We want an electric motor-glider drone for survey crews and university field groups. They map farmland and forest from small fields with no runway: one person throws it by hand, and it comes down on grass or stubble. We'll build about 60 a year. It has to stay up for at least two and a half hours at 14 m/s with a downward camera and a small computer on board, 350 g together. Keep it under 5.5 kg with all of that in, no more than 3.4 m in span, and nothing longer than 1.5 m once it's packed in a car. They fly on summer days up to 35 °C and like to climb hard.

It must take a 5 g pull-up, a pull-out at 25 m/s, and 30 N upward when a wing tip meets the ground. People will break bits of wing, so a damaged stretch has to be swappable in the field with hand tools. If the drive trips or somebody disarms it, the controls must stay alive so that it glides home. Arming has to be done from outside. Use the motor we stock: 660 W at 21.6 V nominal, 250 rpm/V, 42 mm across and 48 mm long, plain 5 mm shaft, four M3 holes on a 25 mm circle. I want 30 N of thrust from it. The autopilot is our usual board with M3 holes on a 30.5 mm square.

On the making side we have mills, lathes, a router, a laser, a press brake, welding, filament, resin and nylon powder printers, and a board assembly line. Outside firms do mouldings, castings, extrusions, springs and cut-to-length stock in most materials. We don't do composite lay-up.

## Design

## What five g and a hand throw ask for

I aim at 4.0 kg, but the pieces add up to about 4.6 kg before leads. With the full payload that is 4.9 kg, or 48 N, and I size for it.

- **Wing:** 5 × 48 / 2 = 120 N a side. The half wing's own 0.98 kg relieves 48 N, which leaves 72 N, acting 0.576 m outside the root joint.
- **Tail:** at 25 m/s the air's pressure is 383 Pa. 383 × 0.046 m² × 0.8 = 14 N on each half.
- **Energy:** at a glide ratio of 14 and 55% drive efficiency, 48 N × 14 m/s / 14 / 0.55 = 87 W. Electronics add 9 W. Two and a half hours take 240 Wh.
- **Throw:** with 0.63 m² of wing and a lift coefficient of 1.3, it stalls at about 9.8 m/s. The 30 N of thrust, 0.6 of its weight, has to take over from the arm. The propeller could cut whoever holds the aircraft, so the autopilot keeps the motor stopped until 0.3 s after the throw's push has ended, and starts it only if the satellite receiver then shows more than 4 m/s over the ground. Thrown at 8 m/s, the aircraft is about 2.4 m away by then. It sinks until the thrust comes, which makes the launch harder. The settings are to be tried first with the blades off.

## A wing that packs and can be mended

| Choice | Taken | Weighed | Why it loses |
|---|---|---|---|
| Wing build | Printed nylon panels on carbon tubes | Moulded shells; foam cores | Shells need lay-up. Foam needs separate inserts for hinges, servos, plugs and joints |
| Main tube | 600 mm joiner, then 960 mm a side | One tube through both wings | About 2.1 m long, against 1.5 m packed |
| Propeller | Folding, in the nose | Pusher over the boom | 470 mm across, so its shaft sits at least 243 mm above the boom's axis. 30 N there pitches the nose down by more than 7 N m |
| Tail | Two panels in a V | Tailplane and fin | A third panel, and a tailplane low over the stubble |
| Landing | Fixed skid | Wheel | A small wheel digs into soft ground |

Each wing has three straight panels, 315 mm long and 250 mm in chord, then a tapered tip with a split winglet. The innermost holds a 16 × 14 mm main tube and a 10 × 8 mm rear tube, and the others slide over them. A steel strap with two screws closes each seam. Pegs on the middle panel stop anyone swapping left and right ailerons.

At the root I count on the joiner alone for bending: 72 N × 576 mm / 166 mm³ = 250 MPa. Where it ends, the main tube takes 72 × 370 / 166 = 160 MPa. The 30 N at a tip asks more, before the wing's own weight relieves it: 30 × 1,420 / 166 = 257 MPa at the root and 30 × 1,215 / 166 = 220 MPa where the joiner ends. At the tip panel's seam, which the main tube passes by only 18 mm, I count on the rear tube alone: 30 × 475 / 58 = 246 MPa. The supplier has yet to give the tubes' bending strength; then all three need a proof load.

The winglet's lower blade meets the ground, so it is solid. I estimate that the tip panel buckles at about 64 N, to be tested.

## The tail on one tube

The boom is the same 16 × 14 mm tube. Both tail halves push down with 24 N, 629 mm behind the pod: 15 N m, or 90 MPa. A 6 × 4 mm tube carries each tail half: 14 N × 161 mm / 17 mm³ = 132 MPa. Three screws through cross holes in one plane square the tail to the wing while the glue sets.

## Torque at each axis

| Axis | Needed | Available, rated |
|---|---|---|
| Propeller | 0.9 N m at 4,600 rpm | 0.9 N m, peak 1.2 |
| Flap, fully down at 25 m/s | 383 × 1.2 × 0.0244 m² × 0.039 m = 0.44 N m | 0.5 N m |
| Aileron, 25 m/s | 383 × 0.4 × 0.0244 m² × 0.039 m = 0.15 N m | 0.5 N m |
| Ruddervator, 25 m/s | 383 × 0.6 × 0.0104 m² × 0.022 m = 0.05 N m | 0.3 N m |

For the propeller, 30 N through a 470 mm disc takes 252 W ideally, so about 430 W at the shaft. Arms and horns are equally long, so servo and surface turn 1:1. Flaps go 72° down for small fields. Each surface turns on a 2 mm carbon rod in brass bushes of 2.03 mm bore.

## Blades that fold, and air for the motor

The shaft lies 73 mm above the belly and the blades reach 235 mm, so they must fold before landing. The speed controller brakes the motor and the airflow folds them.

At 4,600 rpm a 21 g blade pulls with 0.021 × 0.1 × 482² = 490 N. Its bolt's plain 3 mm shank sees 245 N × 3.8 mm / 2.65 mm³ = 350 MPa in bending, a third of class 12.9's yield point of 1,080 MPa. A collet adapter grips the plain shaft, and the motor's ball bearings take the thrust.

The motor hangs on 3 mm spacers behind a 2.5 mm aluminium bulkhead. Air enters by four slots under the chin, 940 mm² in all, is forced through and along the motor by a baffle and a duct, and leaves by 820 mm² under the rear pod. With only two slots, 470 mm², I estimate the winding 90 °C above the outside air, so 125 °C on a 35 °C day, and the controller backs off at 120 °C. The way through and along the motor is about 430 mm², so four slots pass √((1/470² + 1/430² + 1/820²) / (1/940² + 1/430² + 1/820²)) = 1.19 times the air. Cooling grows with something between the 0.5th and the 0.8th power of that, which leaves a rise of 78 to 82 °C. A firewall separates motor and packs.

## Belly, camera and balance

The skid's flat sole lies under the balance point. The camera sits behind it, where the belly sweeps up; its glass stands about 23 mm above the ground that the sole rests on. The packs sit as far forward as the short nose allows. By my estimate the balance still falls about 113 mm behind the leading edge, 39% of the mean chord, further aft than I'd like.

## Controls that outlive the drive

Two bought packs of 10.8 V and 14 Ah in series give 21.6 V and 302 Wh. The motor's branch runs through a 40 A fuse and an arming plug on the pod's left side. The controls are fed through diodes from both packs, and from a tap on the rear pack ahead of its protection. If the fuse, the plug or either protection opens, only the motor stops.

Wing leads pass a keyed plug at the root and connectors at the middle panel's ends. Tail leads run inside the boom. Probe and pressure sensor share one panel, so their hoses never cross a seam.

## Thirty printed shapes, sixty sets a year

Moulding would take some thirty tools for 60 sets, so the airframe is printed.

| Pieces | Material | Process | What it asks |
|---|---|---|---|
| Pod, panels, winglets, surfaces, fairing, hatches, skid, covers, spinner, autopilot bridge, camera bracket | PA12 | Nylon powder printing | Ways out for powder; 0.3 mm play where tubes slide, 0.2 mm where glued; hatches and skid stand on end against warping |
| Boom, joiner, spars, hinge rods, pins | Carbon fibre | Bought to length | Funnels that lead spars into hidden collars |
| Wing straps | Stainless 304, 1 mm | Laser | Tumbled edges |
| Horns | Aluminium 5052-H32, 1.5 mm | Laser | Eyes drilled and reamed |
| Bulkhead | Aluminium 6061-T6 | Laser, anodised | Flat plate |
| Yoke | Aluminium 7075-T6 | Milled, anodised | Pivots and forks in one set-up |
| Battery tray, avionics sled | Plywood, 3 mm | Laser | Countersunk afterwards |
| Power board | FR4, four layers | Etched, placed | Power, wing and tail plugs reached from above |

Motor, blades, servos, packs, radios, autopilot and fasteners are bought.

## Building and servicing

The boom is glued into the rear pod, the pod sections are glued together on locating pegs, and the tail goes on. Panels are fitted out on the bench and slid on from the root outward. Propeller, radios, speed controller, tray, sled, camera and packs follow; the arming plug goes in last. The packs and the pod's electronics come out again through two hatches and the camera's well, and the motor through the nose.

To change a wing panel, the panels outside it come off first. The innermost one takes its glued spars with it.

## Check against the brief

| Target | Verdict |
|---|---|
| 2.5 h at 14 m/s | To be tested: 272 usable Wh / 96 W = 2.8 h |
| 350 g payload | To be tested; the chosen camera and computer weigh 57 g |
| 5.5 kg | About 4.9 kg before leads; to be weighed |
| 3.4 m span | Met: 3.06 m |
| 1.5 m packed | Met: fuselage 1.36 m, inner panel with spars 1.07 m |
| 5 g; 25 m/s pull-out; 30 N at a tip | To be tested: sized above, proof loads to be done |
| 30 N thrust, 660 W, 21.6 V | Motor and voltage met; thrust to be tested |
| Hard climbs at 35 °C | Missed until a full-throttle test shows otherwise: I estimate the winding 78 to 82 °C above the outside air. On a 25 °C day it must be less than 80 °C above it, because the rise itself grows on a hotter day and the controller backs off at 120 °C. If the test fails, the air's way along the motor has to be worked out afresh. The four slots cost some drag |
| Field repair | Met for wing panels; a winglet is replaced with its tip panel |
| Glide home; arm from outside | Met by the wiring |
| Motor and autopilot patterns | Met: 25 mm circle, 30.5 mm square |
| Hand launch | Missed in still air: at this weight it needs some wind, and full throttle once it has left the hand. It must be thrown with the flaps partly down, at an angle to be found in trial throws on a calm day, with the motor's start delayed; if none will do, the wing needs more area, which adds mass |
| Landing on grass or stubble | Not shown: the landing load on the skid has to be worked out, then landings tried. Stubble can spring up against the camera's glass; if it does, the glass needs a guard or a deeper well |

The weak spots are the aft balance, with the neutral point estimated at only 48% of the chord, and the mass above my aim. Both come from choosing printed nylon and a short nose. The balance has to be measured with the full 350 g on board; if it lies further aft than estimated, the nose must grow to carry the packs forward.

I haven't yet worked the launch setting of the flaps into the model that follows. That, the full-throttle test, the proof loads, the balance and the landing hold up its release.

design.py (build123d, millimetres) builds the pieces and their assembly, and ends with product, the parts list, where each made piece names the folder of its shop programs. Its other words: bodies: what moves as one, the first standing still; joins: how the copies of a body hold; joints: a tree, each at 0 in the pose drawn; holds_by: the pair that keeps a setting, or hand, or load; flexible: thin and springy; stops: copies that meet at the end of a range; loops: pins that close a linkage; cables: drawn only; order: each copy with the way it comes from, and how far; show: about six seconds of the product at work; yearly: how many are made in a year; spec: the ratings, loads, sizes and flows of such a product; drives: what moves each axis; tools: tool points with their payload; balances: it walks, flies, swims or balances. Part 1 of 4:

FILE: design.py
"""Electric motor-glider drone: x forward from the wing's leading edge, y to the left wing, z up from the belly."""
import math
from bisect import bisect
from collections import namedtuple
from functools import cache
from itertools import accumulate

from build123d import *


# The airframe is sintered nylon on carbon tubes.
SKIN, SWEPT_SKIN, POD_WALL = 0.8, 0.86, 1.05
SLIDE, BOND, LEAD_IN = 0.3, 0.2, 0.5  # play on a diameter, sliding and glued; chamfer at a hole's mouth
EDGE = 1.0  # thickness of trailing edges
PILOT_22, PILOT_29 = 1.7, 2.3  # for ST2.2 and ST2.9 screws
INSERT_D, INSERT_L = 4.0, 4.0  # the hole for an M3 heat-set insert, whose knurl is 4.6
M3_CLEAR, M3_SINK = 3.4, 6.72  # for ISO 10642 heads

# Pod
NOSE_X, NOSE_SEAM, FRONT_SEAM, REAR_SEAM, POD_END = 184, 162, 94, -136, -392
POD_ROWS = [  # x, half width, belly, deck, widest line, fullness above it and below it
    (-398, 10, 118, 138, 128, 2.0, 2.0),
    (-360, 20, 100, 143, 126, 2.3, 2.0),
    (-300, 33, 69, 144, 117, 2.5, 2.1),
    (-240, 44, 37, 145, 103, 2.5, 2.2),
    (-190, 52, 15, 147, 90, 2.5, 2.4),
    (-136, 57, 8, 151, 83, 2.5, 2.5),
    (-75, 60, 4, 153, 80, 2.5, 2.5),
    (0, 61, 1.8, 150, 78, 2.5, 2.5),
    (50, 60, 3, 148, 76, 2.5, 2.5),
    (94, 56, 11, 139, 75, 2.4, 2.4),
    (140, 45, 26, 122, 74, 2.2, 2.2),
    (190, 32, 41, 105, 73, 2.0, 2.0),
]
FRAME_T, FRAME_W = 2, 6.5  # ring frames at the seams
PEG_D, PEG_INSET, PEG_SLOT = 2.5, 3.5, 3.8  # two pegs in each, so far inside the skin; the right one's slot takes up the prints' scatter in width
HATCH = [(-47, 38), (-36, 47), (-12, 51), (12, 50), (34, 46), (56, 34), (74, 17)]  # left edge, in plan
HATCH_TIP, LEDGE, LEDGE_DROP, HATCH_FLOOR = 82, 4, 2.5, 112
HATCH_SCREWS = [(-39, 151.5, 145), (104, 136, 128)]  # x, head's seat, top of the insert
HATCH_BOSS_R, NAIL_NOTCH_AT, NAIL_NOTCH_LEAN, NAIL_NOTCH_W = 4.7, (22, 149.9), 16, 14  # y and z on the hatch's rear edge
LID = [(-141, 20), (-230, 17), (-310, 12), (-376, 6)]  # rear hatch: x, half width
LID_T, LID_OPENING = 1.8, (-149, -309)
LID_SCREWS, LID_FLOOR, LID_SEAT = (-155, -303), 138, 144  # x, top of the inserts, heads' seat
SKID_NOSE, SKID_W, SKID_T = 80, 76, 1.6
SKID_WAIST, SKID_TAIL, SKID_TAIL_W = -55, -135, 40  # it runs aft past the balance point
SOLE, SOLE_W = [(-50, 4), (-70, 2), (-130, 4), (-134, 8)], 34  # x and z of the flat sole
INTAKE_X, INTAKE, INTAKE_PITCH, INTAKE_SLOTS = 148, (22, 11), 13, 4  # cooling air enters by four slots under the chin
VENT_X, VENT_Y, VENT_L, VENT_W = -250, (-12, 0, 12), 36, 8  # cooling air leaves here
VENT_RIB = 3  # height of the rib that backs each bar between them against the tail's load
BOOM_Z, BOOM_FRONT, BOOM_L, BOOM = 128, -327, 660, (16, 14)
BOOM_TAIL_X, BOOM_SEAT, BOOM_HOLE = -965, 12.8, 2.2  # a screw above and below at the tail; their seats, from the boom's axis; its cross holes
BOOM_POD_X = -345  # a third, in line with them, squares the tail to the wing
CONDUIT_D, CONDUIT_BEND, CONDUIT_END = 13, 14, 94  # leads the tail's cables from the boom down to this height, away from the satellite receiver

# Wing
CHORD, THICK, CAMBER, CAMBER_AT = 250, 0.13, 0.088, 0.35
WING_Z, STUB, PANEL, ANHEDRAL = 112, 95, 315, 1.7
FLARE, FLARE_STEP = (0, 0.2, 1.2, 5, 8, 8, 8, 8), 12  # the root fillet, from the stub's end inward
STUB_POCKETS, STUB_WEB = [(30, 68), (144, 215)], 1  # in the stub's end rib: from and to on the chord, and the web that they leave
TIP_SPAN, TIP_CHORD, TIP_SWEEP, TIP_RISE = 335, 76, 199, 18
WINGLET_NECKS = [(6, 14, 2, 70), (7, 14, -7, 70)]  # upper and lower blade: aft, out, up, chord
WINGLET_TIPS = [(61, 155, 68, 20), (74, 148, -76, 20)]
WINGLET_EYES, WINGLET_EYE_D = [(0.905, 8), (0.955, 13)], 2  # holes in the lower tip: part of the way out, and behind the nose
WINGLET_HOLLOW, WINGLET_DRAIN, WINGLET_DRAIN_D = (0.02, 0.8), 0.12, 4  # part of the way out in the upper blade; the lower one is solid
TENON, TENON_WAY, TENON_WALL = (5, 54), (7, 18), 1.2  # the winglet's tenon: from and to on the chord; forward and inward
SEAM, END_RIB, RIB, TIP_RIB = 0.5, 1.6, 0.8, 1.0
RIBS, MIDDLE_RIBS, TIP_RIBS = (-103, -45, 45, 103), (-78, 0, 78), (62, 124, 194, 264)
TIP_WEBS, TIP_WEB_HOLES, TIP_WEB_HOLE = (0.46, 0.65), 3, 0.6  # two webs along the tip panel, at these parts of the chord; holes in a bay, and their part of the depth
TIP_ROOF, ROOF_SPREAD = 0.2, [(0, 0), (0.15, 0), (0.35, 1), (0.7, 1), (0.9, 0), (1, 0)]  # its upper skin is so much thicker, over this part of the chord
TIP_WINDOWS = [[(0.05, 0.17), (0.3, 0.54), (0.68, 0.82)], [(0.06, 0.42)], [(0.06, 0.32)], [(0.08, 0.42)], [(0.1, 0.42)]]  # in its ribs, from the root
WINDOWS, WINDOW_RIM, MIDDLE_RIM = [(12, 45), (70, 141), (161, 205)], 4, 3  # lightening holes and cable way
STRUT_KNEES, STRUT_W = (70, 89, 108, 141), 4  # struts across the end ribs' middle windows pass the wing's twist from panel to spars
MAIN_SPAR_X, MAIN_SPAR, MAIN_SPAR_L = -58, (16, 14), 960
REAR_SPAR_X, REAR_SPAR, REAR_SPAR_L = -151, (10, 8), 1070
SPAR_START, SPAR_SPARE = 3, 4  # the sockets in the tip panel are so much deeper than the spars reach
COLLAR_WALL, COLLAR_L, END_COLLAR_L, ROOT_COLLAR_L = 1.2, 2.5, 8, 12  # behind a rib, at a panel's ends, and at the wing's root
FUNNEL, FUNNEL_L = 2, 3  # leads a spar into each hidden collar
JOINER_X, JOINER_Z, JOINER, JOINER_L = -82, 129.5, (16, 14), 600
POD_SLEEVE_D, WING_SLEEVE_D = 19, 18  # the joiner runs in unbroken sleeves
DOWEL_X, DOWEL = (-22, -127), (4, 24)  # incidence pins
PLUG_X, PLUG_Z, PLUG = -107, 21, (20, 10, 8)  # 8-pin wing plug
SEAM_PLUG_X, SEAM_PLUG_Z, SEAM_PLUG = -128, 11, (12, 8, 6)  # at both ends of the middle panel
KEY_X, KEY = -7, (4, 6)  # its pegs find a hole only in the proper end of a neighbour, so left and right can't be swapped
STRAP_X, STRAP_Z, STRAP_PITCH, STRAP_W, STRAP_T, STRAP_HOLE = -87, 38.6, 14, 8, 1, 3.6
RECEIVER_SCREWS, RECEIVER_AT, RECEIVER_Z = [(-108, 70), (-79, 59), (-76, 77)], (-92, 68), 33  # left flap panel
CLIP_SCREW, CLIP_Z = (-136, 1), 29
PROBE_AT, PROBE_DIP, PROBE_D, PROBE_L, PROBE_OUT = (-10, 130.5, 14), 6, 4, 62, 47  # right aileron panel
SENSOR_X, SENSOR_Y, SENSOR_TILT, SENSOR_PITCH = -34, 115, 19, 6
ACCESS, ACCESS_COVER, ACCESS_PITCH = (43, 29), (47, 42), 35.6  # openings in the underside
RECEIVER_ACCESS = Pos(*RECEIVER_AT, 5.8) * Rot(0, 2, 0)
SENSOR_ACCESS = Pos(SENSOR_X, 128, -0.4) * Rot(0, 9, 0) * Rot(0, 0, 90)

# Tail
TAIL_Z, TAIL_ANGLE, TAIL_THICK = 124, 31.5, 0.10
TAIL_LE, TAIL_LE_SWEEP, TAIL_TE, TAIL_TE_SWEEP = -945, 11.5, -1113, 2.4
TAIL_ROOT, TAIL_SEAM, TAIL_TIP, TAIL_ROUND = 35, 284, 123, 100
TAIL_CUT = 275  # the ruddervator's cut-out ends here, and leaves a fixed strip inside the seam
FAIRING_ROWS = [
    (-1128, 2, 122, 126, 124, 2, 2),
    (-1100, 9, 114, 134, 124, 2, 2),
    (-1045, 11, 114, 139, 126, 2, 2),
    (-1000, 12, 114, 146, 127, 2, 2),
    (-965, 12, 115, 141, 128, 2, 2),
    (-935, 10.5, 117, 139, 128, 2, 2),
]
TAIL_SPAR_X, TAIL_SPAR, TAIL_SPAR_START, TAIL_SPAR_L = -1021, (6, 4), 6, 290
TONGUE_X, TONGUE, TONGUE_SCREW, TONGUE_SEAT = (-969, -1041), (8, 17, 4.4), 46, 5.5
TAIL_RIBS, TAIL_PEG_X, TAIL_FUNNEL, TAIL_MOUTH_L = (92, 196, 240), -1060, 1.5, 14
TAIL_WEB, TONGUE_RIB, TAIL_POWDER_X = 4, (3, 15), -1056  # the web that carries both spars through the fairing; a rib behind each tongue
TAIL_LEAD_X, TAIL_LEAD_D = -1000, 9  # passes a servo's plug

# Control surfaces: hinges, servos and linkages
Servo = namedtuple("Servo", "long high thick ahead arm slot_x slot")
WING_SERVO, TAIL_SERVO = Servo(30, 30, 10, 8, 20, -3, 28), Servo(23.5, 17, 8, 6, 16, 0, 14)
WING_HINGE_X, TAIL_HINGE_X, TAIL_NOSE_R = -172, -1076, 4.9
WING_SERVO_AT, TAIL_SERVO_AT = (-113, 0, 13.1), (-1042, 168, -0.8)
WING_LUGS, TAIL_LUGS = (-140, -45, 45, 140), (52, 130, 200, 259)
WING_LUG_R, TAIL_LUG_R, LUG_W, FORK_W = 3.2, 3, 5, 9  # a surface holds each lug in a fork
HINGE_ROD, HINGE_BORE, HINGE_FUNNEL = 2, 2.25, 1  # the forks' bores are as printed; between the forks the rod lies free
BUSH_D, RUNNING_BORE = 3, 2.03  # the rod turns in a brass bush in each lug; the horns' eyes are reamed to the same size
HINGE_BOSS_D, FORK_BOSS_L, END_BOSS_L = 6, 12, 5  # the rod is glued in the bosses at the surface's ends
COVE, END_GAP = 0.6, 1
FLAP_RAKE, HORN_T, HORN_R, HORN_HOLE, HORN_KEY = 38, 1.5, 2.6, 2.05, 2.5
WING_HORN_FOOT, TAIL_HORN_FOOT = (-18, -4, -10.5, -3), (-16, -4, -5.5, 2.5)  # x and z limits, from the hinge
CASE_GAP, EAR, EAR_T, COVER_T = 3.5, 2.7, 1.6, 1.4
CLEVIS_L, CLEVIS_W, CLEVIS_SLOT, CLEVIS_THREAD, WING_ROD_L, TAIL_ROD_L = 15, 6, 1.8, 7, 40, 16
SHOULDER, SHOULDER_THREAD = (2, 4), (1.6, 2)  # a clevis screw tightens on its shoulder, and leaves the slot open

# Propeller drive; x from the pod's front face
PROP_Z, DOWNTHRUST, PROP_TURN = 73, 2, 13
BULKHEAD_X, BULKHEAD_D, BULKHEAD_T, BULKHEAD_PCD = -1, 61, 2.5, 52
MOTOR_D, MOTOR_L, MOTOR_PCD, MOTOR_PORT_PCD, SHAFT_D, SHAFT_L = 42, 48, 25, 30, 5, 24
BULKHEAD_BORE, BULKHEAD_LAND, MOTOR_SPACER = 7, 1, 3  # the bulkhead shuts the nose; air reaches the motor's ports between the spacers
MOTOR_X = BULKHEAD_X - MOTOR_SPACER
COLLET_CONE, COLLET_D, ADAPTER_L, ADAPTER_THREAD, ADAPTER_TAP, STUD_D = (3, 15), 11, 41, 13, 9, 8  # collet adapter for a 5 mm shaft
DRIVER_X, DRIVER_D = (6, 19), 16  # its taper ring
YOKE_T, YOKE_W, PIVOT_R, PIVOT_D, SLOT_W, SLOT_FLOOR = 10, 15, 29, 3, 8.2, 5.2
PIVOT_X = DRIVER_X[1] + YOKE_T / 2
PIVOT_L, PIVOT_SHANK = 20, 14  # a blade turns on its bolt's plain shank
SPINNER = [(2, 33.5), (18, 28.5), (32, 20), (42, 11), (47.5, 3.5)]  # x, radius
SPINNER_SEAT, NOTCH_X, NOTCH_R = 43.5, 27, 9
DUCT_MOUTH, DUCT_D, DUCT_WALL = -10.5, 46, 0.9  # round the whole bell: it leads the air along it, and keeps the leads off it
BAFFLE_X, LEAD_WINDOW_Z, LEAD_WINDOW = 135, 38, (18, 6)  # on the airframe: the wall between intake and outlet, and the leads' way through it
FIREWALL_T = 1.6  # between the motor and the packs
BLADE_FOLD, BLADE_OVER, ROOT_T = 69, 15, 8  # degrees aft of square as folded, and forward of it at the stop
BLADE_REST = 8.4  # so much further a blade folds, until it lies on the pod; its tip stays ahead of the wing
BLADE_ROWS = [  # from the pivot: chord, thickness, pitch angle, offset forward and toward the leading edge
    (8, 7.6, 5, 20, 5, 0),
    (22, 25, 5, 24, 5.5, -1),
    (47, 38, 4.4, 24, 6, -3),
    (78, 38, 3.7, 20, 5.5, -3),
    (112, 33, 3, 16, 4.5, -1),
    (150, 25, 2.2, 12.5, 3, 3),
    (184, 16, 1.5, 10.5, 1, 6),
    (206, 8, 1, 9.5, 0, 9),
]

# Equipment
TRAY_Z, TRAY_T, TRAY_X, TRAY_W, TRAY_NOSE_W = 37, 3, (-9.5, 112), 76, 60  # battery tray
TRAY_SCREWS, TRAY_HOLES = [(x, y) for x in (-3.5, 44) for y in (-29, 29)], [((20, 0), 38), ((66, 0), 38), ((99, 0), 18)]
SLED_RIM, SLED_TONGUE, SLED_SCREWS, SLED_CLIP_Y = 1, (-27, 34), [(-33, y) for y in (-11, 11)], 20  # avionics sled; its tongue's end and width
SLED_EAR, SLED_SHELF, CLIP_WALL = (6, 9), 6, 2  # length and width of the two ears on its tail; their clips' shelves reach so far under it
BUMPER, BUMPER_STEM, BUMPER_SQUEEZE = (6, 3), 3, 0.5  # a silicone bumper on each ear, which the clip's lip presses with about 8 N
CELL_D, PACK_L, PACK_W, PACK_X = 22, 66, 72, (92, 24)  # two packs of nine 21700 cells
BELT_X, BELT_W, BELT_T, BELT_L = (80, 9), 16, 1.2, 400
STOP_Y, STOP_L, STOP_T = 26, 18, 2.4  # ribs that stop the packs, fore and aft
PAD = (PACK_L, 70, 1.5)  # foam under each pack, over the tray's screws
FUSE_AT, FUSE = (-24, 57.5, 85), (24, 30, 11)  # upright on the left wall, under the front hatch
BOARD_X, BOARD_L, BOARD_W, BOARD_T, BOARD_R, SPACER_H = -84, 84, 64, 1.6, 3, 5
BOARD_HOLES, BOARD_HOLE = [(x, y) for x in (-38, 38) for y in (-28, 28)], 3.2
SOCKETS = {"battery": (29, 18), "motor": (35, -4), "tap": (35.5, -18), "left wing": (0, 28), "right wing": (0, -27.5), "tail": (-24, 28), "autopilot": (-37.5, -1), "computer": (26.5, -27.5)}
BRIDGE_T, BRIDGE_BAR_X = 3, 17.5  # its front bar passes between the wings' sockets and the power plugs
BRIDGE_H, AUTOPILOT_X, AUTOPILOT_PITCH, DAMPER_H = 24, -102, 30.5, 4  # 30.5 mm flight controller pattern
COMPUTER_X, COMPUTER, COMPUTER_HOLES = -70, (40, 55, 8), [(x, y) for x in (-16, 16) for y in (-23, 23)]
CAMERA_X, CAMERA_HOLES, CAMERA_WAY = -200, [(-10.5, -10.5), (10.5, 10.5)], 27.5  # behind the skid, where the belly sweeps up
BRACKET_Z, BRACKET_D, BRACKET_T, BRACKET_H, BRACKET_HOLES = 31, 42, 1.6, 18.5, [(0, -17.5), (0, 17.5)]  # screwed into a well from below
GLASS_D, GLASS_T = 24, 1.5
CONTROLLER_X, CONTROLLER_Z, CONTROLLER, PLINTH = 22, 12, (54, 28, 12), (40, 22)  # on a plinth on the floor, under the front hatch
BULLET, BULLET_SLEEVE, PHASES = (3.5, 7), (4.8, 10), (-5, 0, 5)  # the motor's three plugs: pin, sleeve, and their y
LOOP_AT, LOOP_R = (71, 15), 15  # the spare turn of its leads
ARMING_AT, ARMING = (-50, 60, 78), (16, 15, 8.4)  # XT60
SHELF_Z, GNSS_X, RADIO_X = 112, -280, -240

SIDES = (1, -1)  # left, right
TRAY_TOP = TRAY_Z + TRAY_T
PACK_Z = TRAY_TOP + PAD[2]
PACK_TOP = PACK_Z + PACK_L
SLED_END = BOARD_X - BOARD_L / 2 - SLED_RIM
BUMPERS = [(SLED_END - SLED_EAR[0] / 2, side * SLED_CLIP_Y) for side in SIDES]
CONTROLLER_BACK, CONTROLLER_FRONT = (CONTROLLER_X + way * CONTROLLER[0] / 2 for way in (-1, 1))
PHASE_Z, CAMERA_Z = CONTROLLER_Z + 4.5, BRACKET_Z + BRACKET_H + 1.6
BOARD_Z = TRAY_TOP + SPACER_H
DECK_Z = BOARD_Z + BOARD_T + BRIDGE_H
UP, DOWN = (Align.CENTER, Align.CENTER, Align.MIN), (Align.CENTER, Align.CENTER, Align.MAX)
CUT, KEEP = Mode.SUBTRACT, Mode.INTERSECT
PROP_AXIS = Pos(NOSE_X, 0, PROP_Z) * Rot(0, DOWNTHRUST, 0)


# ---------------------------------------------------------------- outlines and frames

def sin(degrees):
    return math.sin(math.radians(degrees))


def cos(degrees):
    return math.cos(math.radians(degrees))


def wing_frame(side, out=0.0):
    """On the leading edge, so far out from the stub's end."""
    return Pos(0, side * STUB, WING_Z) * Rot(-side * ANHEDRAL, 0, 0) * Pos(0, side * out, 0)


def panel_frame(side, number):
    return wing_frame(side, (number + 0.5) * PANEL)


def tail_frame(side):
    return Pos(0, 0, TAIL_Z) * Rot(side * TAIL_ANGLE, 0, 0)


def station(y):
    """The plane of a rib: its x is x, and its y is z."""
    return Plane.XZ.offset(-y)


def rod(d, start, end):
    way = Vector(end) - Vector(start)
    return Solid.make_cylinder(d / 2, way.length, Plane(origin=start, z_dir=way))


def bore(d, mouth, floor, through=False):
    """A hole with a lead-in at its mouth, or at both ends if it goes through."""
    way, r = Vector(floor) - Vector(mouth), d / 2
    far = [(r, way.length - LEAD_IN), (r + LEAD_IN, way.length), (r + LEAD_IN, way.length + 1), (0, way.length + 1)] if through else [(r, way.length), (0, way.length)]
    profile = Face(Wire.make_polygon([(x, 0, z) for x, z in [(0, -1), (r + LEAD_IN, -1), (r + LEAD_IN, 0), (r, LEAD_IN), *far]]))
    return Solid.revolve(profile, 360, Axis.Z).moved(Plane(origin=mouth, z_dir=way).location)


def turned(profile, x=0.0, z=0.0):
    """A profile of radius and y, turned about a line along the span."""
    return Solid.revolve(Face(Wire.make_polygon(profile)), 360, Axis.Y).moved(Pos(x, 0, z))


def funnel(d, x, z, end, way, deep=FUNNEL):
    """The blank of a ring that ends at this y, and leads a tube that comes that way into its bore."""
    r, rim, mouth = d / 2, d / 2 + deep + SKIN, end - way * FUNNEL_L
    return turned([(0, mouth + way * deep), (r, mouth + way * deep), (r + deep, mouth), (rim, mouth), (rim, end), (0, end)], x, z)


def block(x0, x1, y0, y1, z0, z1):
    return Solid.make_box(abs(x1 - x0), abs(y1 - y0), abs(z1 - z0), Plane((min(x0, x1), min(y0, y1), min(z0, z1))))


def between(rows, x):
    """The row at x, on curves that pass through the given rows and never overshoot them."""
    rates = [[(v - u) / (b[0] - a[0]) for u, v in zip(a, b)] for a, b in zip(rows, rows[1:])]
    slopes = [rates[0], *([2 * p * q / (p + q) if p * q > 0 else 0 for p, q in zip(a, b)] for a, b in zip(rates, rates[1:])), rates[-1]]
    k = min(max(bisect([r[0] for r in rows], x) - 1, 0), len(rows) - 2)
    h = rows[k + 1][0] - rows[k][0]
    t = (x - rows[k][0]) / h
    return [(1 + 2 * t) * (1 - t) ** 2 * a + t * (1 - t) ** 2 * h * p + t * t * (3 - 2 * t) * b + t * t * (t - 1) * h * q
            for a, b, p, q in zip(rows[k], rows[k + 1], slopes[k], slopes[k + 1])]


def ring(rows, x, wall=0.0):
    """A body's section across x, or that of its room: two half superellipses that meet at the widest line."""
    row, ahead = between(rows, x), between(rows, x + 1)
    half, z0, z1 = (row[i] + way * wall * math.hypot(1, ahead[i] - row[i]) for i, way in ((1, -1), (2, 1), (3, -1)))
    mid, points = row[4], []
    for high, power, way in ((z1 - mid, row[5], 1), (z0 - mid, row[6], -1)):
        fine = [Vector(x, way * half * math.copysign(abs(cos(t)) ** (2 / power), cos(t)), mid + high * abs(sin(t)) ** (2 / power)) for t in range(181)]
        run = [0, *accumulate((b - a).length for a, b in zip(fine, fine[1:]))]
        for k in range(10):
            i = bisect(run, s := run[-1] * k / 10) - 1
            points.append(fine[i] + (fine[i + 1] - fine[i]) * ((s - run[i]) / (run[i + 1] - run[i])))
    return Face(Wire([Edge.make_spline(points[15:] + points[:16], [(points[16] - points[14]) / 2] * 2, parameters=list(range(21)), scale=False)]))


def hull(rows, x0, x1, count, wall=0.0):
    return Solid.make_loft([ring(rows, x0 + (x1 - x0) * k / count, wall).outer_wire() for k in range(count + 1)])


def depth(at, chord, thick):
    """Half the thickness of a NACA four-digit section, so far behind its nose."""
    f = at / chord
    return 5 * thick * chord * (0.2969 * f ** 0.5 - 0.126 * f - 0.3516 * f ** 2 + 0.2843 * f ** 3 - 0.1036 * f ** 4) + EDGE / 2 * f


def foil_point(at, side=0, chord=CHORD, thick=THICK, camber=CAMBER, wall=0.0):
    """A point on the upper (1) or lower (-1) face of a section, or on its camber line (0)."""
    f = at / chord
    run = CAMBER_AT if f < CAMBER_AT else 1 - CAMBER_AT
    slope = math.atan(2 * camber * (CAMBER_AT - f) / run ** 2)
    h = depth(at, chord, thick)
    h = side * (h - wall * math.hypot(1, (depth(at + 0.01, chord, thick) - h) / 0.01))
    return -at + h * math.sin(slope), camber * chord * (1 - ((f - CAMBER_AT) / run) ** 2) + h * math.cos(slope)


def curve(points):
    return Edge.make_spline(points, parameters=list(range(len(points))))


def foil(chord=CHORD, thick=THICK, camber=CAMBER):
    """A wing section, its nose at the origin."""
    points = [foil_point(chord * (1 - cos(k * 9)) / (1 - cos(14 * 9)), 1 if k > 0 else -1, chord, thick, camber) for k in range(-14, 15)]
    return Face(Wire([curve(points), Edge.make_line(points[-1], points[0])]))


def foil_room(chord=CHORD, thick=THICK, camber=CAMBER, wall=SKIN, front=2.2, rear=None, roof=0.0):
    """The room in a wing section, between two distances from its nose; roof thickens the upper skin."""
    rear = rear or max(k * chord / 200 for k in range(100, 200) if depth(k * chord / 200, chord, thick) > wall + 0.5)
    places = [(front ** 0.5 + (rear ** 0.5 - front ** 0.5) * k / 10) ** 2 for k in range(11)]
    upper = [foil_point(at, 1, chord, thick, camber, wall + roof * between(ROOF_SPREAD, at / chord)[1]) for at in places]
    lower = [foil_point(at, -1, chord, thick, camber, wall) for at in places]
    return Face(Wire([curve(lower), Edge.make_line(lower[-1], upper[-1]), curve(upper[::-1]), Edge.make_line(upper[0], lower[0])]))


def camber_z(x):
    return foil_point(-x)[1]


def skin_z(x):
    """Height of the wing's upper face."""
    return min((foil_point(k / 4, 1) for k in range(40, 4 * CHORD)), key=lambda p: abs(p[0] - x))[1]


def tail_edges(y):
    """Leading edge and chord of a tail panel, so far out."""
    nose = TAIL_LE - y * sin(TAIL_LE_SWEEP) / cos(TAIL_LE_SWEEP)
    if y > TAIL_SEAM:
        nose -= TAIL_ROUND * (1 - math.sqrt(1 - ((y - TAIL_SEAM) / TAIL_TIP) ** 2))
    return nose, nose - TAIL_TE + y * sin(TAIL_TE_SWEEP) / cos(TAIL_TE_SWEEP)


def tail_foil(y):
    nose, chord = tail_edges(y)
    return station(y) * Pos(nose, 0) * foil(chord, TAIL_THICK, 0)


def tail_room(y, rear_x=None, wall=SKIN):
    nose, chord = tail_edges(y)
    return station(y) * Pos(nose, 0) * foil_room(chord, TAIL_THICK, 0, wall, 2.5, rear_x and nose - rear_x)


def lofted(sections, ruled=True):
    return Solid.make_loft([s.outer_wire() for s in sections], ruled)


WING_HINGE_Z, WING_NOSE_R = camber_z(WING_HINGE_X), depth(-WING_HINGE_X, CHORD, THICK)


# ---------------------------------------------------------------- pod

@cache
def pod_skin():
    return hull(POD_ROWS, POD_END - 2, NOSE_X + 4, 28)


@cache
def pod_room():
    return hull(POD_ROWS, POD_END + 9, NOSE_X + 5, 28, POD_WALL)


@cache
def stubs(hollow=False):
    """Both wing roots with their fillets, or the rooms in them."""
    sections = []
    for k, flare in enumerate(FLARE):
        chord, thick = CHORD + 2.5 * flare, THICK + flare / CHORD
        section = foil_room(chord, thick, wall=POD_WALL, front=3, rear=0.94 * chord) if hollow else foil(chord, thick)
        sections.append(wing_frame(1) * (station(-k * FLARE_STEP - hollow * 1.5 * END_RIB * (1 - k / 4)) * Pos(flare, -1.1 * flare) * section))
    left = lofted(sections, ruled=False)
    if hollow:
        left += [Solid.extrude(station(-STUB_WEB) * foil_room(wall=WINDOW_RIM, front=a, rear=b), Vector(0, -2 * END_RIB, 0)).moved(wing_frame(1)) for a, b in STUB_POCKETS]
    return left, left.mirror(Plane.XZ)


@cache
def saddle_skin():
    return pod_skin().fuse(*stubs())


@cache
def saddle_room():
    return pod_room().fuse(*stubs(True))


def slab(x0, x1):
    return block(x0, x1, -150, 150, -20, 200)


def ring_frame(seam, way):
    """The frame at a seam, on the side that lies that way."""
    window = Solid.extrude(ring(POD_ROWS, seam, FRAME_W), Vector(12, 0, 0)).moved(Pos(-6, 0, 0))
    return slab(seam - way * 2, seam + way * FRAME_T) - window


def peg_places(seam):
    """y and z of a seam's left and right peg."""
    _, half, _, _, mid, _, _ = between(POD_ROWS, seam)
    return [(side * (half - PEG_INSET), mid) for side in SIDES]


def pegs(seam, way):
    """The two pegs that locate a seam; their lead-ins end behind the neighbour's frame."""
    r, tip = PEG_D / 2, FRAME_T + LEAD_IN
    profile = Face(Wire.make_polygon([(way * x, y) for x, y in ((-1, 0), (-1, r), (FRAME_T, r), (tip, r - LEAD_IN), (tip, 0))]))
    return [Solid.revolve(profile, 360, Axis.X).moved(Pos(seam, *p)) for p in peg_places(seam)]


def peg_holes(seam, way):
    """A round hole places the left peg; a slot that points at it holds the right one against turning."""
    left, right = peg_places(seam)
    with BuildSketch(Plane.YZ.offset(seam - way), mode=Mode.PRIVATE) as holes:
        with Locations(left):
            Circle((PEG_D + SLIDE) / 2)
        with Locations(right):
            SlotOverall(PEG_SLOT, PEG_D + SLIDE)
    return [Solid.extrude(face, Vector(way * (1 + FRAME_T + SLIDE), 0, 0)) for face in holes.sketch.faces()]


def hatch_prism(grow, z0=HATCH_FLOOR):
    with BuildSketch(Plane.XY.offset(z0)) as plan:
        with BuildLine():
            Spline(*HATCH, (HATCH_TIP, 0), *[(x, -y) for x, y in HATCH[::-1]])
            Line(HATCH[0], (HATCH[0][0], -HATCH[0][1]))
        make_face()
        if grow:
            offset(amount=grow)
    return Solid.extrude(plan.sketch.face(), Vector(0, 0, 60))


def lid_prism(inset, x0, x1):
    rows = LID[::-1]
    edge = [(x, between(rows, x)[1] - inset) for x in (x0, (x0 + x1) / 2, x1)]
    with BuildSketch(Plane.XY.offset(LID_FLOOR)) as plan:
        with BuildLine():
            for side in SIDES:
                ThreePointArc(*[(x, side * y) for x, y in edge])
            for x, y in edge[::2]:
                Line((x, y), (x, -y))
        make_face()
        fillet(plan.vertices(), 4)
    return Solid.extrude(plan.sketch.face(), Vector(0, 0, 30))


def insert_hole(deep=INSERT_L + 2):
    """Down from the origin: the insert's seat, with room below it for the screw's tip."""
    return rod(INSERT_D, (0, 0, 0), (0, 0, -deep))


def strap_boss(y, way):
    """The pad and boss under one end of a wing strap; the seam lies at y, and the boss that way from it."""
    return block(STRAP_X - 4.5, STRAP_X + 4.5, y + way * SEAM, y + way * (STRAP_PITCH / 2 + 4.5), STRAP_Z - 7, STRAP_Z)


def strap_hole(y, way):
    return insert_hole(5.5).moved(Pos(STRAP_X, y + way * STRAP_PITCH / 2, STRAP_Z))


def plug_pocket(way, wall=0.0, x=PLUG_X, z=PLUG_Z, size=PLUG):
    w, deep, h = size[0] / 2 + BOND / 2 + wall, size[1], size[2] / 2 + BOND / 2 + wall
    return block(x - w, x + w, -way * (0 if wall else 1), way * (deep + (0 if wall else 0.5)), z - h, z + h)


def pack_stops(face, way, heights):
    """Ribs on both walls, that way from a pack's face."""
    return [block(face, face + way * STOP_L, side * STOP_Y, side * 70, z - STOP_T / 2, z + STOP_T / 2) for side in SIDES for z in heights]


def sled_clip(y):
    """A pocket on a post. An ear of the sled is set down on the shelf and pushed aft between the cheeks, where the chamfered lip squeezes its bumper."""
    def prism(outline, wide):
        return Solid.extrude(Face(Wire.make_polygon([(SLED_END + x, y - wide / 2, z) for x, z in outline])), Vector(0, wide, 0))

    floor, mouth, lip = -SLED_EAR[0] - 0.5, -SLIDE, TRAY_TOP + BUMPER[1] - BUMPER_SQUEEZE
    back, under, wide = floor - CLIP_WALL, TRAY_Z - CLIP_WALL, SLED_EAR[1] + SLIDE
    post = prism([(back, 0), (-2, 0), (-2, under - 8), (SLED_SHELF, under), (SLED_SHELF, TRAY_Z), (back, TRAY_Z)], 4)
    pocket = prism([(back, under), (mouth, under), (mouth, lip + CLIP_WALL), (back, lip + CLIP_WALL)], wide + 2 * CLIP_WALL)
    return post + pocket - prism([(floor, TRAY_Z), (1, TRAY_Z), (1, lip + 2.3), (mouth - 1, lip), (floor, lip)], wide)


def conduit(d, past=0.0):
    """From the boom's mouth, round a bend and straight down."""
    x, z = BOOM_FRONT + 2, BOOM_Z - CONDUIT_BEND
    with BuildLine(Plane.XZ) as path:
        Line((x - 1 - past, BOOM_Z), (x, BOOM_Z))
        CenterArc((x, z), CONDUIT_BEND, 90, -90)
        Line((x + CONDUIT_BEND, z), (x + CONDUIT_BEND, CONDUIT_END - past))
    return Solid.sweep(Face(Wire.make_circle(d / 2, Plane(origin=path.line @ 0, z_dir=(1, 0, 0)))), path.wire())


def boom_screws():
    """Seats of the three screws that pin the boom: above and below at the tail, above at the pod."""
    return [Pos(x, 0, BOOM_Z) * Rot(turn, 0, 0) * Pos(0, 0, BOOM_SEAT) for x, turn in ((BOOM_TAIL_X, 0), (BOOM_TAIL_X, 180), (BOOM_POD_X, 0))]


def boom_screw_holes(at):
    return [rod(4.8, (0, 0, 0), (0, 0, 6)).moved(at), rod(PILOT_22, (0, 0, 1), (0, 0, -BOOM_SEAT / 2)).moved(at)]


def bulkhead_places():
    return [PROP_AXIS * Rot(45 + 90 * k, 0, 0) * Pos(BULKHEAD_X, BULKHEAD_PCD / 2, 0) * Rot(0, 90, 0) for k in range(4)]


def make_nose_ring():
    lugs = [block(-5, 5, -3.8, 20, -9, 0).moved(at) for at in bulkhead_places()]
    seat = rod(BULKHEAD_D + 20, (BULKHEAD_X - 1.2, 0, 0), (1, 0, 0)) - rod(BULKHEAD_D - 2 * BULKHEAD_LAND, (-5, 0, 0), (5, 0, 0))
    room = pod_room().cut(ring_frame(NOSE_SEAM, 1)).cut(seat.moved(PROP_AXIS)).cut(*lugs)
    with BuildPart() as nose:
        add(pod_skin())
        add(slab(NOSE_SEAM, NOSE_X + 10), mode=KEEP)
        add(block(0, 20, -60, 60, -60, 60).moved(PROP_AXIS), mode=CUT)
        add(room, mode=CUT)
        add(bore(BULKHEAD_D + SLIDE, (0, 0, 0), (BULKHEAD_X, 0, 0)).moved(PROP_AXIS), mode=CUT)
        add(peg_holes(NOSE_SEAM, 1), mode=CUT)
        add([insert_hole(7).moved(at) for at in bulkhead_places()], mode=CUT)
    return nose.part


def make_front_pod():
    """Air comes in under the chin, ahead of the baffle. It turns aft into the motor's ports and the duct, and leaves behind the bell, under the firewall."""
    def duct(d, start):
        return rod(d, (DUCT_MOUTH, 0, 0), (MOTOR_X - MOTOR_L, 0, 0)).moved(PROP_AXIS) & slab(start, NOSE_X)

    x, seat, under = HATCH_SCREWS[1]
    boss = rod(9, (x, 0, under), (x, 0, 150))
    front = PACK_X[0] + PACK_L / 2 + 0.5
    firewall = block(front, front + FIREWALL_T, -60, 60, PACK_Z, 150)
    baffle = slab(BAFFLE_X, BAFFLE_X + DUCT_WALL)
    stops = pack_stops(front, 1, [PACK_TOP - CELL_D / 2])  # they back the firewall in a landing; the lower two stand upright, along the air's way
    stops += [block(front, BAFFLE_X + DUCT_WALL, side * STOP_Y, side * (STOP_Y + STOP_T), 0, PACK_Z + CELL_D) for side in SIDES]
    room = pod_room().cut(ring_frame(FRONT_SEAM, 1), ring_frame(NOSE_SEAM, -1)).cut(boss, baffle, firewall).cut(*stops)
    with BuildPart() as pod:
        add(pod_skin())
        add(slab(FRONT_SEAM, NOSE_SEAM), mode=KEEP)
        add(room, mode=CUT)
        add(duct(DUCT_D + 2 * DUCT_WALL, BAFFLE_X))
        add(duct(DUCT_D, BAFFLE_X - 1), mode=CUT)
        with BuildSketch(Plane.YZ.offset(BAFFLE_X)):
            with Locations((0, LEAD_WINDOW_Z)):
                RectangleRounded(*LEAD_WINDOW, 2)
        extrude(amount=DUCT_WALL + 1, both=True, mode=CUT)
        add(pegs(NOSE_SEAM, 1))
        add(peg_holes(FRONT_SEAM, 1), mode=CUT)
        with Locations((x, 0, seat - 1)):
            Cylinder(3.2, 6, align=UP, mode=CUT)
            Cylinder(M3_CLEAR / 2, 2 * (seat - under), mode=CUT)
        with BuildSketch():
            with Locations((INTAKE_X, 0)):
                with GridLocations(0, INTAKE_PITCH, 1, INTAKE_SLOTS):
                    RectangleRounded(*INTAKE, 3)
        extrude(amount=PACK_Z, mode=CUT)
    return pod.part


def make_centre_pod():
    x, _, top = HATCH_SCREWS[0]
    ax, ay, az = ARMING_AT
    w, deep, h = ARMING
    fx, fy, fz = FUSE_AT
    notch = Pos(HATCH[0][0], *NAIL_NOTCH_AT) * Rot(-NAIL_NOTCH_LEAN, 0, 0)
    long, wide = (size / 2 for size in PLINTH)
    plinth = block(CONTROLLER_X - long, CONTROLLER_X + long, -wide, wide, 0, CONTROLLER_Z)
    plinth -= block(CONTROLLER_X - long - 1, CONTROLLER_X + long + 1, POD_WALL - wide, wide - POD_WALL, -1, CONTROLLER_Z - POD_WALL)
    solid = [
        hatch_prism(LEDGE) - pod_room().moved(Pos(0, 0, -LEDGE_DROP)),
        ring_frame(FRONT_SEAM, -1), ring_frame(REAR_SEAM, 1),
        block(FRONT_SEAM - 5, FRONT_SEAM - 1, -60, 60, TRAY_Z - 4, TRAY_Z),  # carries the tray's nose
        rod(POD_SLEEVE_D, (JOINER_X, -100, JOINER_Z), (JOINER_X, 100, JOINER_Z)),
        *[rod(8, (*p, 0), (*p, TRAY_Z)) for p in TRAY_SCREWS + SLED_SCREWS],
        *[sled_clip(side * SLED_CLIP_Y) for side in SIDES],
        *pack_stops(PACK_X[1] - PACK_L / 2 - 1, -1, [PACK_Z + CELL_D / 2]),  # they hold the packs in a launch
        block(fx - FUSE[0] / 2, fx + FUSE[0] / 2, fy, fy + 5, fz - FUSE[1] / 2, fz + FUSE[1] / 2 - 4),  # a flat for the fuse holder
        block(-8, LEDGE + 1, -NAIL_NOTCH_W / 2 - 1.5, NAIL_NOTCH_W / 2 + 1.5, -4.2, 1).moved(notch),
        plinth,
        block(ax - w / 2 - 2, ax + w / 2 + 2, ay - deep + 3, ay + 5, az - h / 2 - 2, az + h / 2 + 2),
    ]
    for side in SIDES:
        solid += [plug_pocket(-side, 1.5).moved(wing_frame(side) * Pos(0, side, 0))]
        solid += [rod(8, (dx, side * (STUB - 15), WING_Z + camber_z(dx)), (dx, side * 100, WING_Z + camber_z(dx))) for dx in DOWEL_X]
    room = saddle_room() & slab(REAR_SEAM - 1, FRONT_SEAM + 1)
    for piece in solid:
        room -= piece
    with BuildPart() as pod:
        add(saddle_skin())
        add(slab(REAR_SEAM, FRONT_SEAM), mode=KEEP)
        add(room, mode=CUT)
        # hatch opening, its recess, a notch that lets a nail under its edge, and the lug for its rear screw
        add(hatch_prism(SLIDE) - pod_room(), mode=CUT)
        add(hatch_prism(-LEDGE), mode=CUT)
        add(rod(2 * HATCH_BOSS_R + 1, (x, 0, top), (x, 0, top + 10)), mode=CUT)
        with BuildSketch(Plane(notch * Plane.XZ.location)):
            Polygon((-7, 2), (-7, 0.6), (-1, -2.6), (2.5, -2.6), (2.5, 2), align=None)
        extrude(amount=NAIL_NOTCH_W / 2, both=True, mode=CUT)
        add(block(HATCH[0][0] - 3, x + 4.2, -5, 5, top - 7, top) + block(HATCH[0][0] - 3, HATCH[0][0] - 0.5, -5, 5, top - 7, top + 5))
        add(insert_hole(8).moved(Pos(x, 0, top)), mode=CUT)
        add(pegs(FRONT_SEAM, 1) + pegs(REAR_SEAM, -1))
        # wing roots
        add([strap_boss(0, -side).moved(wing_frame(side)) for side in SIDES])
        holes = [bore(JOINER[0] + BOND, (JOINER_X, -STUB - 0.4, JOINER_Z), (JOINER_X, STUB + 0.4, JOINER_Z), True)]
        for side in SIDES:
            holes += [strap_hole(0, -side).moved(wing_frame(side)), plug_pocket(-side).moved(wing_frame(side))]
            holes += [bore(DOWEL[0] + BOND, (dx, side * (STUB + 0.2), WING_Z + camber_z(dx)), (dx, side * (STUB - DOWEL[1] / 2), WING_Z + camber_z(dx))) for dx in DOWEL_X]
        add(holes, mode=CUT)
        # tray posts and arming socket
        add([insert_hole(7).moved(Pos(*p, TRAY_Z)) for p in TRAY_SCREWS + SLED_SCREWS], mode=CUT)
        with Locations(ARMING_AT):
            Box(w + BOND, 2 * deep, h + BOND, mode=CUT)
    return pod.part


def make_rear_pod():
    shelf = block(GNSS_X - 16, RADIO_X + 24, -60, 60, SHELF_Z - 1.2, SHELF_Z)
    shelf -= [block(GNSS_X + 4, RADIO_X + 14, side * 14, side * 70, SHELF_Z - 2, SHELF_Z + 1) for side in SIDES]
    solid = [
        ring_frame(REAR_SEAM, -1),
        rod(BOOM[0] + 4, (BOOM_FRONT + 6, 0, BOOM_Z), (POD_END, 0, BOOM_Z)),
        rod(7, (BOOM_POD_X, 0, BOOM_Z), (BOOM_POD_X, 0, 160)),
        block(BOOM_FRONT - 4, BOOM_FRONT - 2, -50, 50, BOOM_Z - 16, 160),
        shelf,
        *[block(VENT_X - VENT_L / 2 - 4, VENT_X + VENT_L / 2 + 4, y - RIB / 2, y + RIB / 2, 0, 70) - pod_room().moved(Pos(0, 0, VENT_RIB)) for y in (VENT_Y[0] / 2, VENT_Y[2] / 2)],
        rod(BRACKET_D + 2 * (SLIDE + POD_WALL), (CAMERA_X, 0, 0), (CAMERA_X, 0, BRACKET_Z + 1.4)),
        *[rod(5.6, (CAMERA_X + x, y, BRACKET_Z), (CAMERA_X + x, y, BRACKET_Z + 7.5)) for x, y in BRACKET_HOLES],
        *[block(x - 4.5, x + 4.5, -half, half, LID_FLOOR - INSERT_L - 1, 160) for x in LID_SCREWS for half in [between(LID[::-1], x)[1] - 1.5]],
    ]
    room = saddle_room() & slab(POD_END, REAR_SEAM + 1)
    for piece in solid:
        room -= piece
    with BuildPart() as pod:
        add(saddle_skin())
        add(slab(POD_END, REAR_SEAM), mode=KEEP)
        add(room, mode=CUT)
        add(lid_prism(LEDGE, *LID_OPENING), mode=CUT)
        add(peg_holes(REAR_SEAM, -1), mode=CUT)
        add(bore(BOOM[0] + BOND, (POD_END, 0, BOOM_Z), (BOOM_FRONT, 0, BOOM_Z)), mode=CUT)
        add(conduit(CONDUIT_D + 2 * DUCT_WALL))
        add(conduit(CONDUIT_D, 2), mode=CUT)
        add(boom_screw_holes(boom_screws()[2]), mode=CUT)
        add([insert_hole().moved(Pos(x, 0, LID_FLOOR)) for x in LID_SCREWS], mode=CUT)
        with BuildSketch():
            with Locations(*[(VENT_X, y) for y in VENT_Y]):
                SlotOverall(VENT_L, VENT_W)
        extrude(amount=70, mode=CUT)
        # the camera's well: its rear rim stands 14 higher than its front one, so it scoops nothing up
        with Locations((CAMERA_X, 0, BRACKET_Z)):
            Cylinder(BRACKET_D / 2 + SLIDE, BRACKET_Z, align=DOWN, mode=CUT)
            with Locations(*BRACKET_HOLES):
                Cylinder(PILOT_22 / 2, 6.3, align=UP, mode=CUT)
        with BuildSketch(Plane.XY.offset(BRACKET_Z)):
            with Locations((CAMERA_X, 0)):
                RectangleRounded(CAMERA_WAY, CAMERA_WAY, 2)
        extrude(amount=2, mode=CUT)
    return pod.part


def make_front_hatch():
    (rear, seat, lug), (front, _, tongue) = HATCH_SCREWS
    with BuildPart() as hatch:
        add(saddle_skin())
        add(hatch_prism(0), mode=KEEP)
        add(pod_room().moved(Pos(0, 0, 0.15)), mode=CUT)
        with Locations((rear, 0, lug)):
            Cylinder(HATCH_BOSS_R, seat - lug, align=UP)
        # the tongue reaches under the front pod
        with BuildSketch(Plane.XZ):
            Polygon((50, 147.3), (62, tongue - 5), (front + 5, tongue - 5), (front + 5, tongue), (72, tongue), (68, 144.9), align=None)
        extrude(amount=4.5, both=True)
        add(insert_hole(6).moved(Pos(front, 0, tongue)), mode=CUT)
        with Locations((rear, 0, seat - 1)):
            Cylinder(3.1, 6, align=UP, mode=CUT)
            Cylinder(M3_CLEAR / 2, 20, mode=CUT)
    return hatch.part


def make_rear_hatch():
    with BuildPart() as lid:
        add(pod_skin().moved(Pos(0, 0, LID_T)))
        add(lid_prism(0, LID[0][0], LID[-1][0]), mode=KEEP)
        add(pod_skin().moved(Pos(0, 0, 0.15)), mode=CUT)
        add(pod_skin().moved(Pos(0, 0, LID_T - POD_WALL)) & lid_prism(LEDGE, LID_SCREWS[0] - 8, LID_SCREWS[1] + 8), mode=CUT)
        for x in LID_SCREWS:
            with Locations((x, 0, LID_FLOOR)):
                Cylinder(5, between(POD_ROWS, x)[3] + 0.8 - LID_FLOOR, align=UP)
                Cylinder(M3_CLEAR / 2, 20, align=UP, mode=CUT)
            with Locations((x, 0, LID_SEAT)):
                Cylinder(3.1, 20, align=UP, mode=CUT)
    return lid.part


def make_belly_skid():
    with BuildPart() as skid:
        with BuildSketch(Plane.XY.offset(-5)) as plan:
            edge = [(SKID_NOSE, SKID_W / 2), (SKID_WAIST, SKID_W / 2), (SKID_TAIL, SKID_TAIL_W / 2)]
            Polygon(*edge, *[(x, -y) for x, y in edge[::-1]], align=None)
            fillet(plan.vertices().group_by(Axis.X)[-1], 24)
            fillet(plan.vertices().group_by(Axis.X)[0], 3)
        extrude(amount=40)
        add(pod_skin().moved(Pos(0, 0, -SKID_T)), mode=KEEP)
        with BuildSketch(Plane.XZ):
            Polygon(*SOLE[::-1], (SOLE[0][0], 15), (SOLE[-1][0], 15), align=None)
        extrude(amount=SOLE_W / 2, both=True)
        add(pod_skin().moved(Pos(0, 0, -0.1)), mode=CUT)
    return skid.part


# ---------------------------------------------------------------- servo bays and hinges

Bay = namedtuple("Bay", "x half y0 y1 z screws ears")

def bay(servo):
    """A servo's opening, from its output axis: the middle and half its length, its ends, the cover's inner face, and the screws."""
    x, y0, y1 = servo.ahead - servo.long / 2, -CASE_GAP - servo.high - 1.5, 5
    screws = [(x + way * servo.long / 2, y) for way in SIDES for y in (y0 - 3.3, y1 + 3.3)]
    ears = [(x + way * (servo.long / 2 + EAR), -CASE_GAP - servo.high / 2) for way in SIDES]
    return Bay(x, servo.long / 2 + 6.2, y0, y1, -servo.thick / 2 - 0.4, screws, ears)


def bay_frame(servo, at):
    b = bay(servo)
    frame = block(b.x - b.half - 3.6, b.x + b.half + 3.6, b.y0 - 8, b.y1 + 8, b.z - 6, b.z + 1.5)
    return frame.fuse(*[rod(5.6, (*p, b.z), (*p, b.z + 7.5)) for p in b.screws]).moved(Pos(*at))


def bay_holes(servo, at):
    b = bay(servo)
    holes = [block(b.x - b.half - 2.4, b.x + b.half + 2.4, b.y0 - 6.7, b.y1 + 6.7, b.z - 8, b.z), block(b.x - b.half, b.x + b.half, b.y0, b.y1, b.z - 1, b.z + 2)]
    return [h.moved(Pos(*at)) for h in holes + [rod(PILOT_22, (*p, b.z - 1), (*p, b.z + 6.3)) for p in b.screws]]


def servo_cover(servo):
    b = bay(servo)
    with BuildPart() as cover:
        with BuildSketch(Plane.XY.offset(b.z)):
            with Locations((b.x, (b.y0 + b.y1) / 2)):
                RectangleRounded(2 * b.half + 4.4, b.y1 - b.y0 + 13, 2)
            with Locations((servo.slot_x, 0)):
                SlotOverall(servo.slot, 2.8, mode=CUT)
            with Locations(*b.screws):
                Circle(1.2, mode=CUT)
        extrude(amount=-COVER_T)
        with Locations(*[(*p, b.z) for p in b.ears]):
            Cylinder(2.5, -b.z - EAR_T / 2, align=UP)
            Box(1.6, servo.high, 2.6, align=UP)
            Cylinder(PILOT_22 / 2, 20, mode=CUT)
    return cover.part


def access_screws(at):
    return [at * Pos(0, way * ACCESS_PITCH / 2, 0) for way in SIDES]


def access_frame(at):
    """The ledge and screw bosses round an opening in a wing panel's underside."""
    long, wide = (size / 2 + 1.4 for size in ACCESS_COVER)
    ledge = block(-long, long, -wide, wide, -2, COVER_T + 1.2).moved(at)
    inside = Solid.extrude(station(-PANEL / 2) * foil_room(wall=SKIN / 2, front=1.2), Vector(0, PANEL, 0))
    return (ledge & inside).fuse(*[rod(5.6, (0, 0, COVER_T), (0, 0, 8.5)).moved(screw) for screw in access_screws(at)])


def access_holes(at):
    (long, wide), (a, b) = (size / 2 + BOND for size in ACCESS_COVER), (size / 2 for size in ACCESS)
    holes = [block(-long, long, -wide, wide, -3, COVER_T).moved(at), block(-a, a, -b, b, 0, COVER_T + 2).moved(at)]
    return holes + [rod(PILOT_22, (0, 0, 0), (0, 0, 7.5)).moved(screw) for screw in access_screws(at)]


def make_access_cover():
    """The same piece under the receiver and under the airspeed sensor."""
    with BuildPart() as cover:
        with BuildSketch():
            RectangleRounded(*ACCESS_COVER, 2)
            with GridLocations(0, ACCESS_PITCH, 1, 2):
                Circle(1.2, mode=CUT)
        extrude(amount=COVER_T)
    return cover.part


def mirrored(left):
    with BuildPart() as right:
        add(mirror(left, Plane.XZ, mode=Mode.PRIVATE))
    return right.part


def make_left_servo_cover():
    return servo_cover(WING_SERVO)


def make_right_servo_cover():
    return mirrored(servo_cover(WING_SERVO))


def make_left_tail_cover():
    return servo_cover(TAIL_SERVO)


def make_right_tail_cover():
    return mirrored(servo_cover(TAIL_SERVO))


def cove(x, z, r, lip):
    """What a control surface takes from its panel: a round cove under a lip of the upper skin."""
    with BuildSketch() as cut:
        with Locations((x, z)):
            Circle(r + COVE)
            Polygon((r + COVE, 0), (lip, 0), (lip, 30), (-120, 30), (-120, -30), (r + COVE, -30), align=None)
    return cut.sketch


def surface_nose(top, bottom, angles):
    """A control surface's round nose, through these angles about its hinge; the second arc is relieved by 0.1."""
    points = [top, *(Vector(cos(a), sin(a)) * (top.length - 0.1 * (k == 2)) for k, a in enumerate(angles)), bottom]
    return [Edge.make_three_point_arc(*points[k:k + 3]) for k in range(0, len(angles), 2)]


def hinge_lug(x, y, z, r, reach):
    return (block(x, x + reach, y - LUG_W / 2, y + LUG_W / 2, z - r, z + r) + rod(2 * r, (x, y - LUG_W / 2, z), (x, y + LUG_W / 2, z)))


def lug_bores(x, z, lugs):
    return [bore(BUSH_D + BOND, (x, y - LUG_W / 2, z), (x, y + LUG_W / 2, z), True) for y in lugs]


def lug_slot(y, r, up, down):
    """The room that a hinge lug sweeps in a control surface's nose."""
    with BuildSketch(station(y + LUG_W / 2 + SLIDE)) as slot:
        with BuildLine():
            back = CenterArc((0, 0), r + 0.5, up + 90, 180 - up - down)
            Polyline(back @ 1, back @ 1 + Vector(cos(down), -sin(down)) * 20, Vector(cos((up - down) / 2), sin((up - down) / 2)) * 20, back @ 0 + Vector(cos(up), sin(up)) * 20, back @ 0)
        make_face()
    return Solid.extrude(slot.sketch.face(), Vector(0, -LUG_W - 2 * SLIDE, 0))


def hinge_bosses(lugs, y0, y1):
    spans = [(y0, y0 + END_BOSS_L), *((y - FORK_BOSS_L / 2, y + FORK_BOSS_L / 2) for y in lugs), (y1 - END_BOSS_L, y1)]
    return [rod(HINGE_BOSS_D, (0, a, 0), (0, b, 0)) for a, b in spans]


def fork_bores(lugs, y0, y1):
    """The hinge rod's way through a control surface: close in the bosses, each with a lead-in at both ends, and wide in the ribs."""
    r, slot = HINGE_BORE / 2, LUG_W / 2 + SLIDE
    mouths = [(y0, LEAD_IN), (y0 + END_BOSS_L, HINGE_FUNNEL)]
    for y in lugs:
        mouths += [(y - FORK_BOSS_L / 2, HINGE_FUNNEL), (y - slot, LEAD_IN), (y + slot, LEAD_IN), (y + FORK_BOSS_L / 2, HINGE_FUNNEL)]
    mouths += [(y1 - END_BOSS_L, HINGE_FUNNEL), (y1, LEAD_IN)]
    lands = [p for (a, f), (b, g) in zip(mouths[::2], mouths[1::2]) for p in ((r + f, a), (r, a + f), (r, b - g), (r + g, b))]
    return turned([(0, y0), *lands, (0, y1)])


def horn(foot, arm, rake):
    x0, x1, z0, z1 = foot
    eye = (-arm * sin(rake), -arm * cos(rake))
    front, back = (math.degrees(math.atan2(z0 - eye[1], x - eye[0]) - way * math.acos(HORN_R / math.dist((x, z0), eye))) for x, way in ((x1, 1), (x0, -1)))
    with BuildPart() as plate:
        with BuildSketch(Plane.XZ):
            with BuildLine():
                eye_arc = CenterArc(eye, HORN_R, front, back - front - 360)
                Polyline(eye_arc @ 1, (x0, z0), (x0, z1), (x1, z1), (x1, z0), eye_arc @ 0)
            make_face()
            with Locations(eye):
                Circle(RUNNING_BORE / 2, mode=CUT)
            with Locations(((x0 + x1) / 2, z1 - 3.2)):  # the glue keys through it
                Circle(HORN_KEY / 2, mode=CUT)
        extrude(amount=HORN_T / 2, both=True)
    return plate.part


def make_flap_horn():
    return horn(WING_HORN_FOOT, WING_SERVO.arm, FLAP_RAKE)


def make_aileron_horn():
    return horn(WING_HORN_FOOT, WING_SERVO.arm, 0)


def make_tail_horn():
    return horn(TAIL_HORN_FOOT, TAIL_SERVO.arm, 0)


# ---------------------------------------------------------------- wing

SPARS = [(MAIN_SPAR_X, MAIN_SPAR[0]), (REAR_SPAR_X, REAR_SPAR[0])]


def spar_rod(x, d, y0, y1):
    return rod(d, (x, y0, camber_z(x)), (x, y1, camber_z(x)))


def spar_bore(x, d, mouth, floor, through=False):
    return bore(d, (x, mouth, camber_z(x)), (x, floor, camber_z(x)), through)


def spar_collar(x, d, y0, y1):
    return spar_rod(x, d + SLIDE + 2 * COLLAR_WALL, y0, y1)


def spar_funnel(x, d, end, way):
    return funnel(d, x, camber_z(x), end, way)


def struts():
    """A zigzag from skin to skin, between the spars."""
    knees = [foil_point(at, 1 if k % 2 else -1, wall=STRUT_W / 2) for k, at in enumerate(STRUT_KNEES)]
    with BuildSketch(mode=Mode.PRIVATE) as zigzag:
        for a, b in zip(knees, knees[1:]):
            SlotCenterPoint((Vector(a) + Vector(b)) / 2, b, STRUT_W)
    return zigzag.sketch


def seam_pocket(way, wall=0.0):
    """For the connector at that end of a straight panel."""
    return plug_pocket(-way, wall, SEAM_PLUG_X, SEAM_PLUG_Z, SEAM_PLUG).moved(Pos(0, way * PANEL / 2, 0))
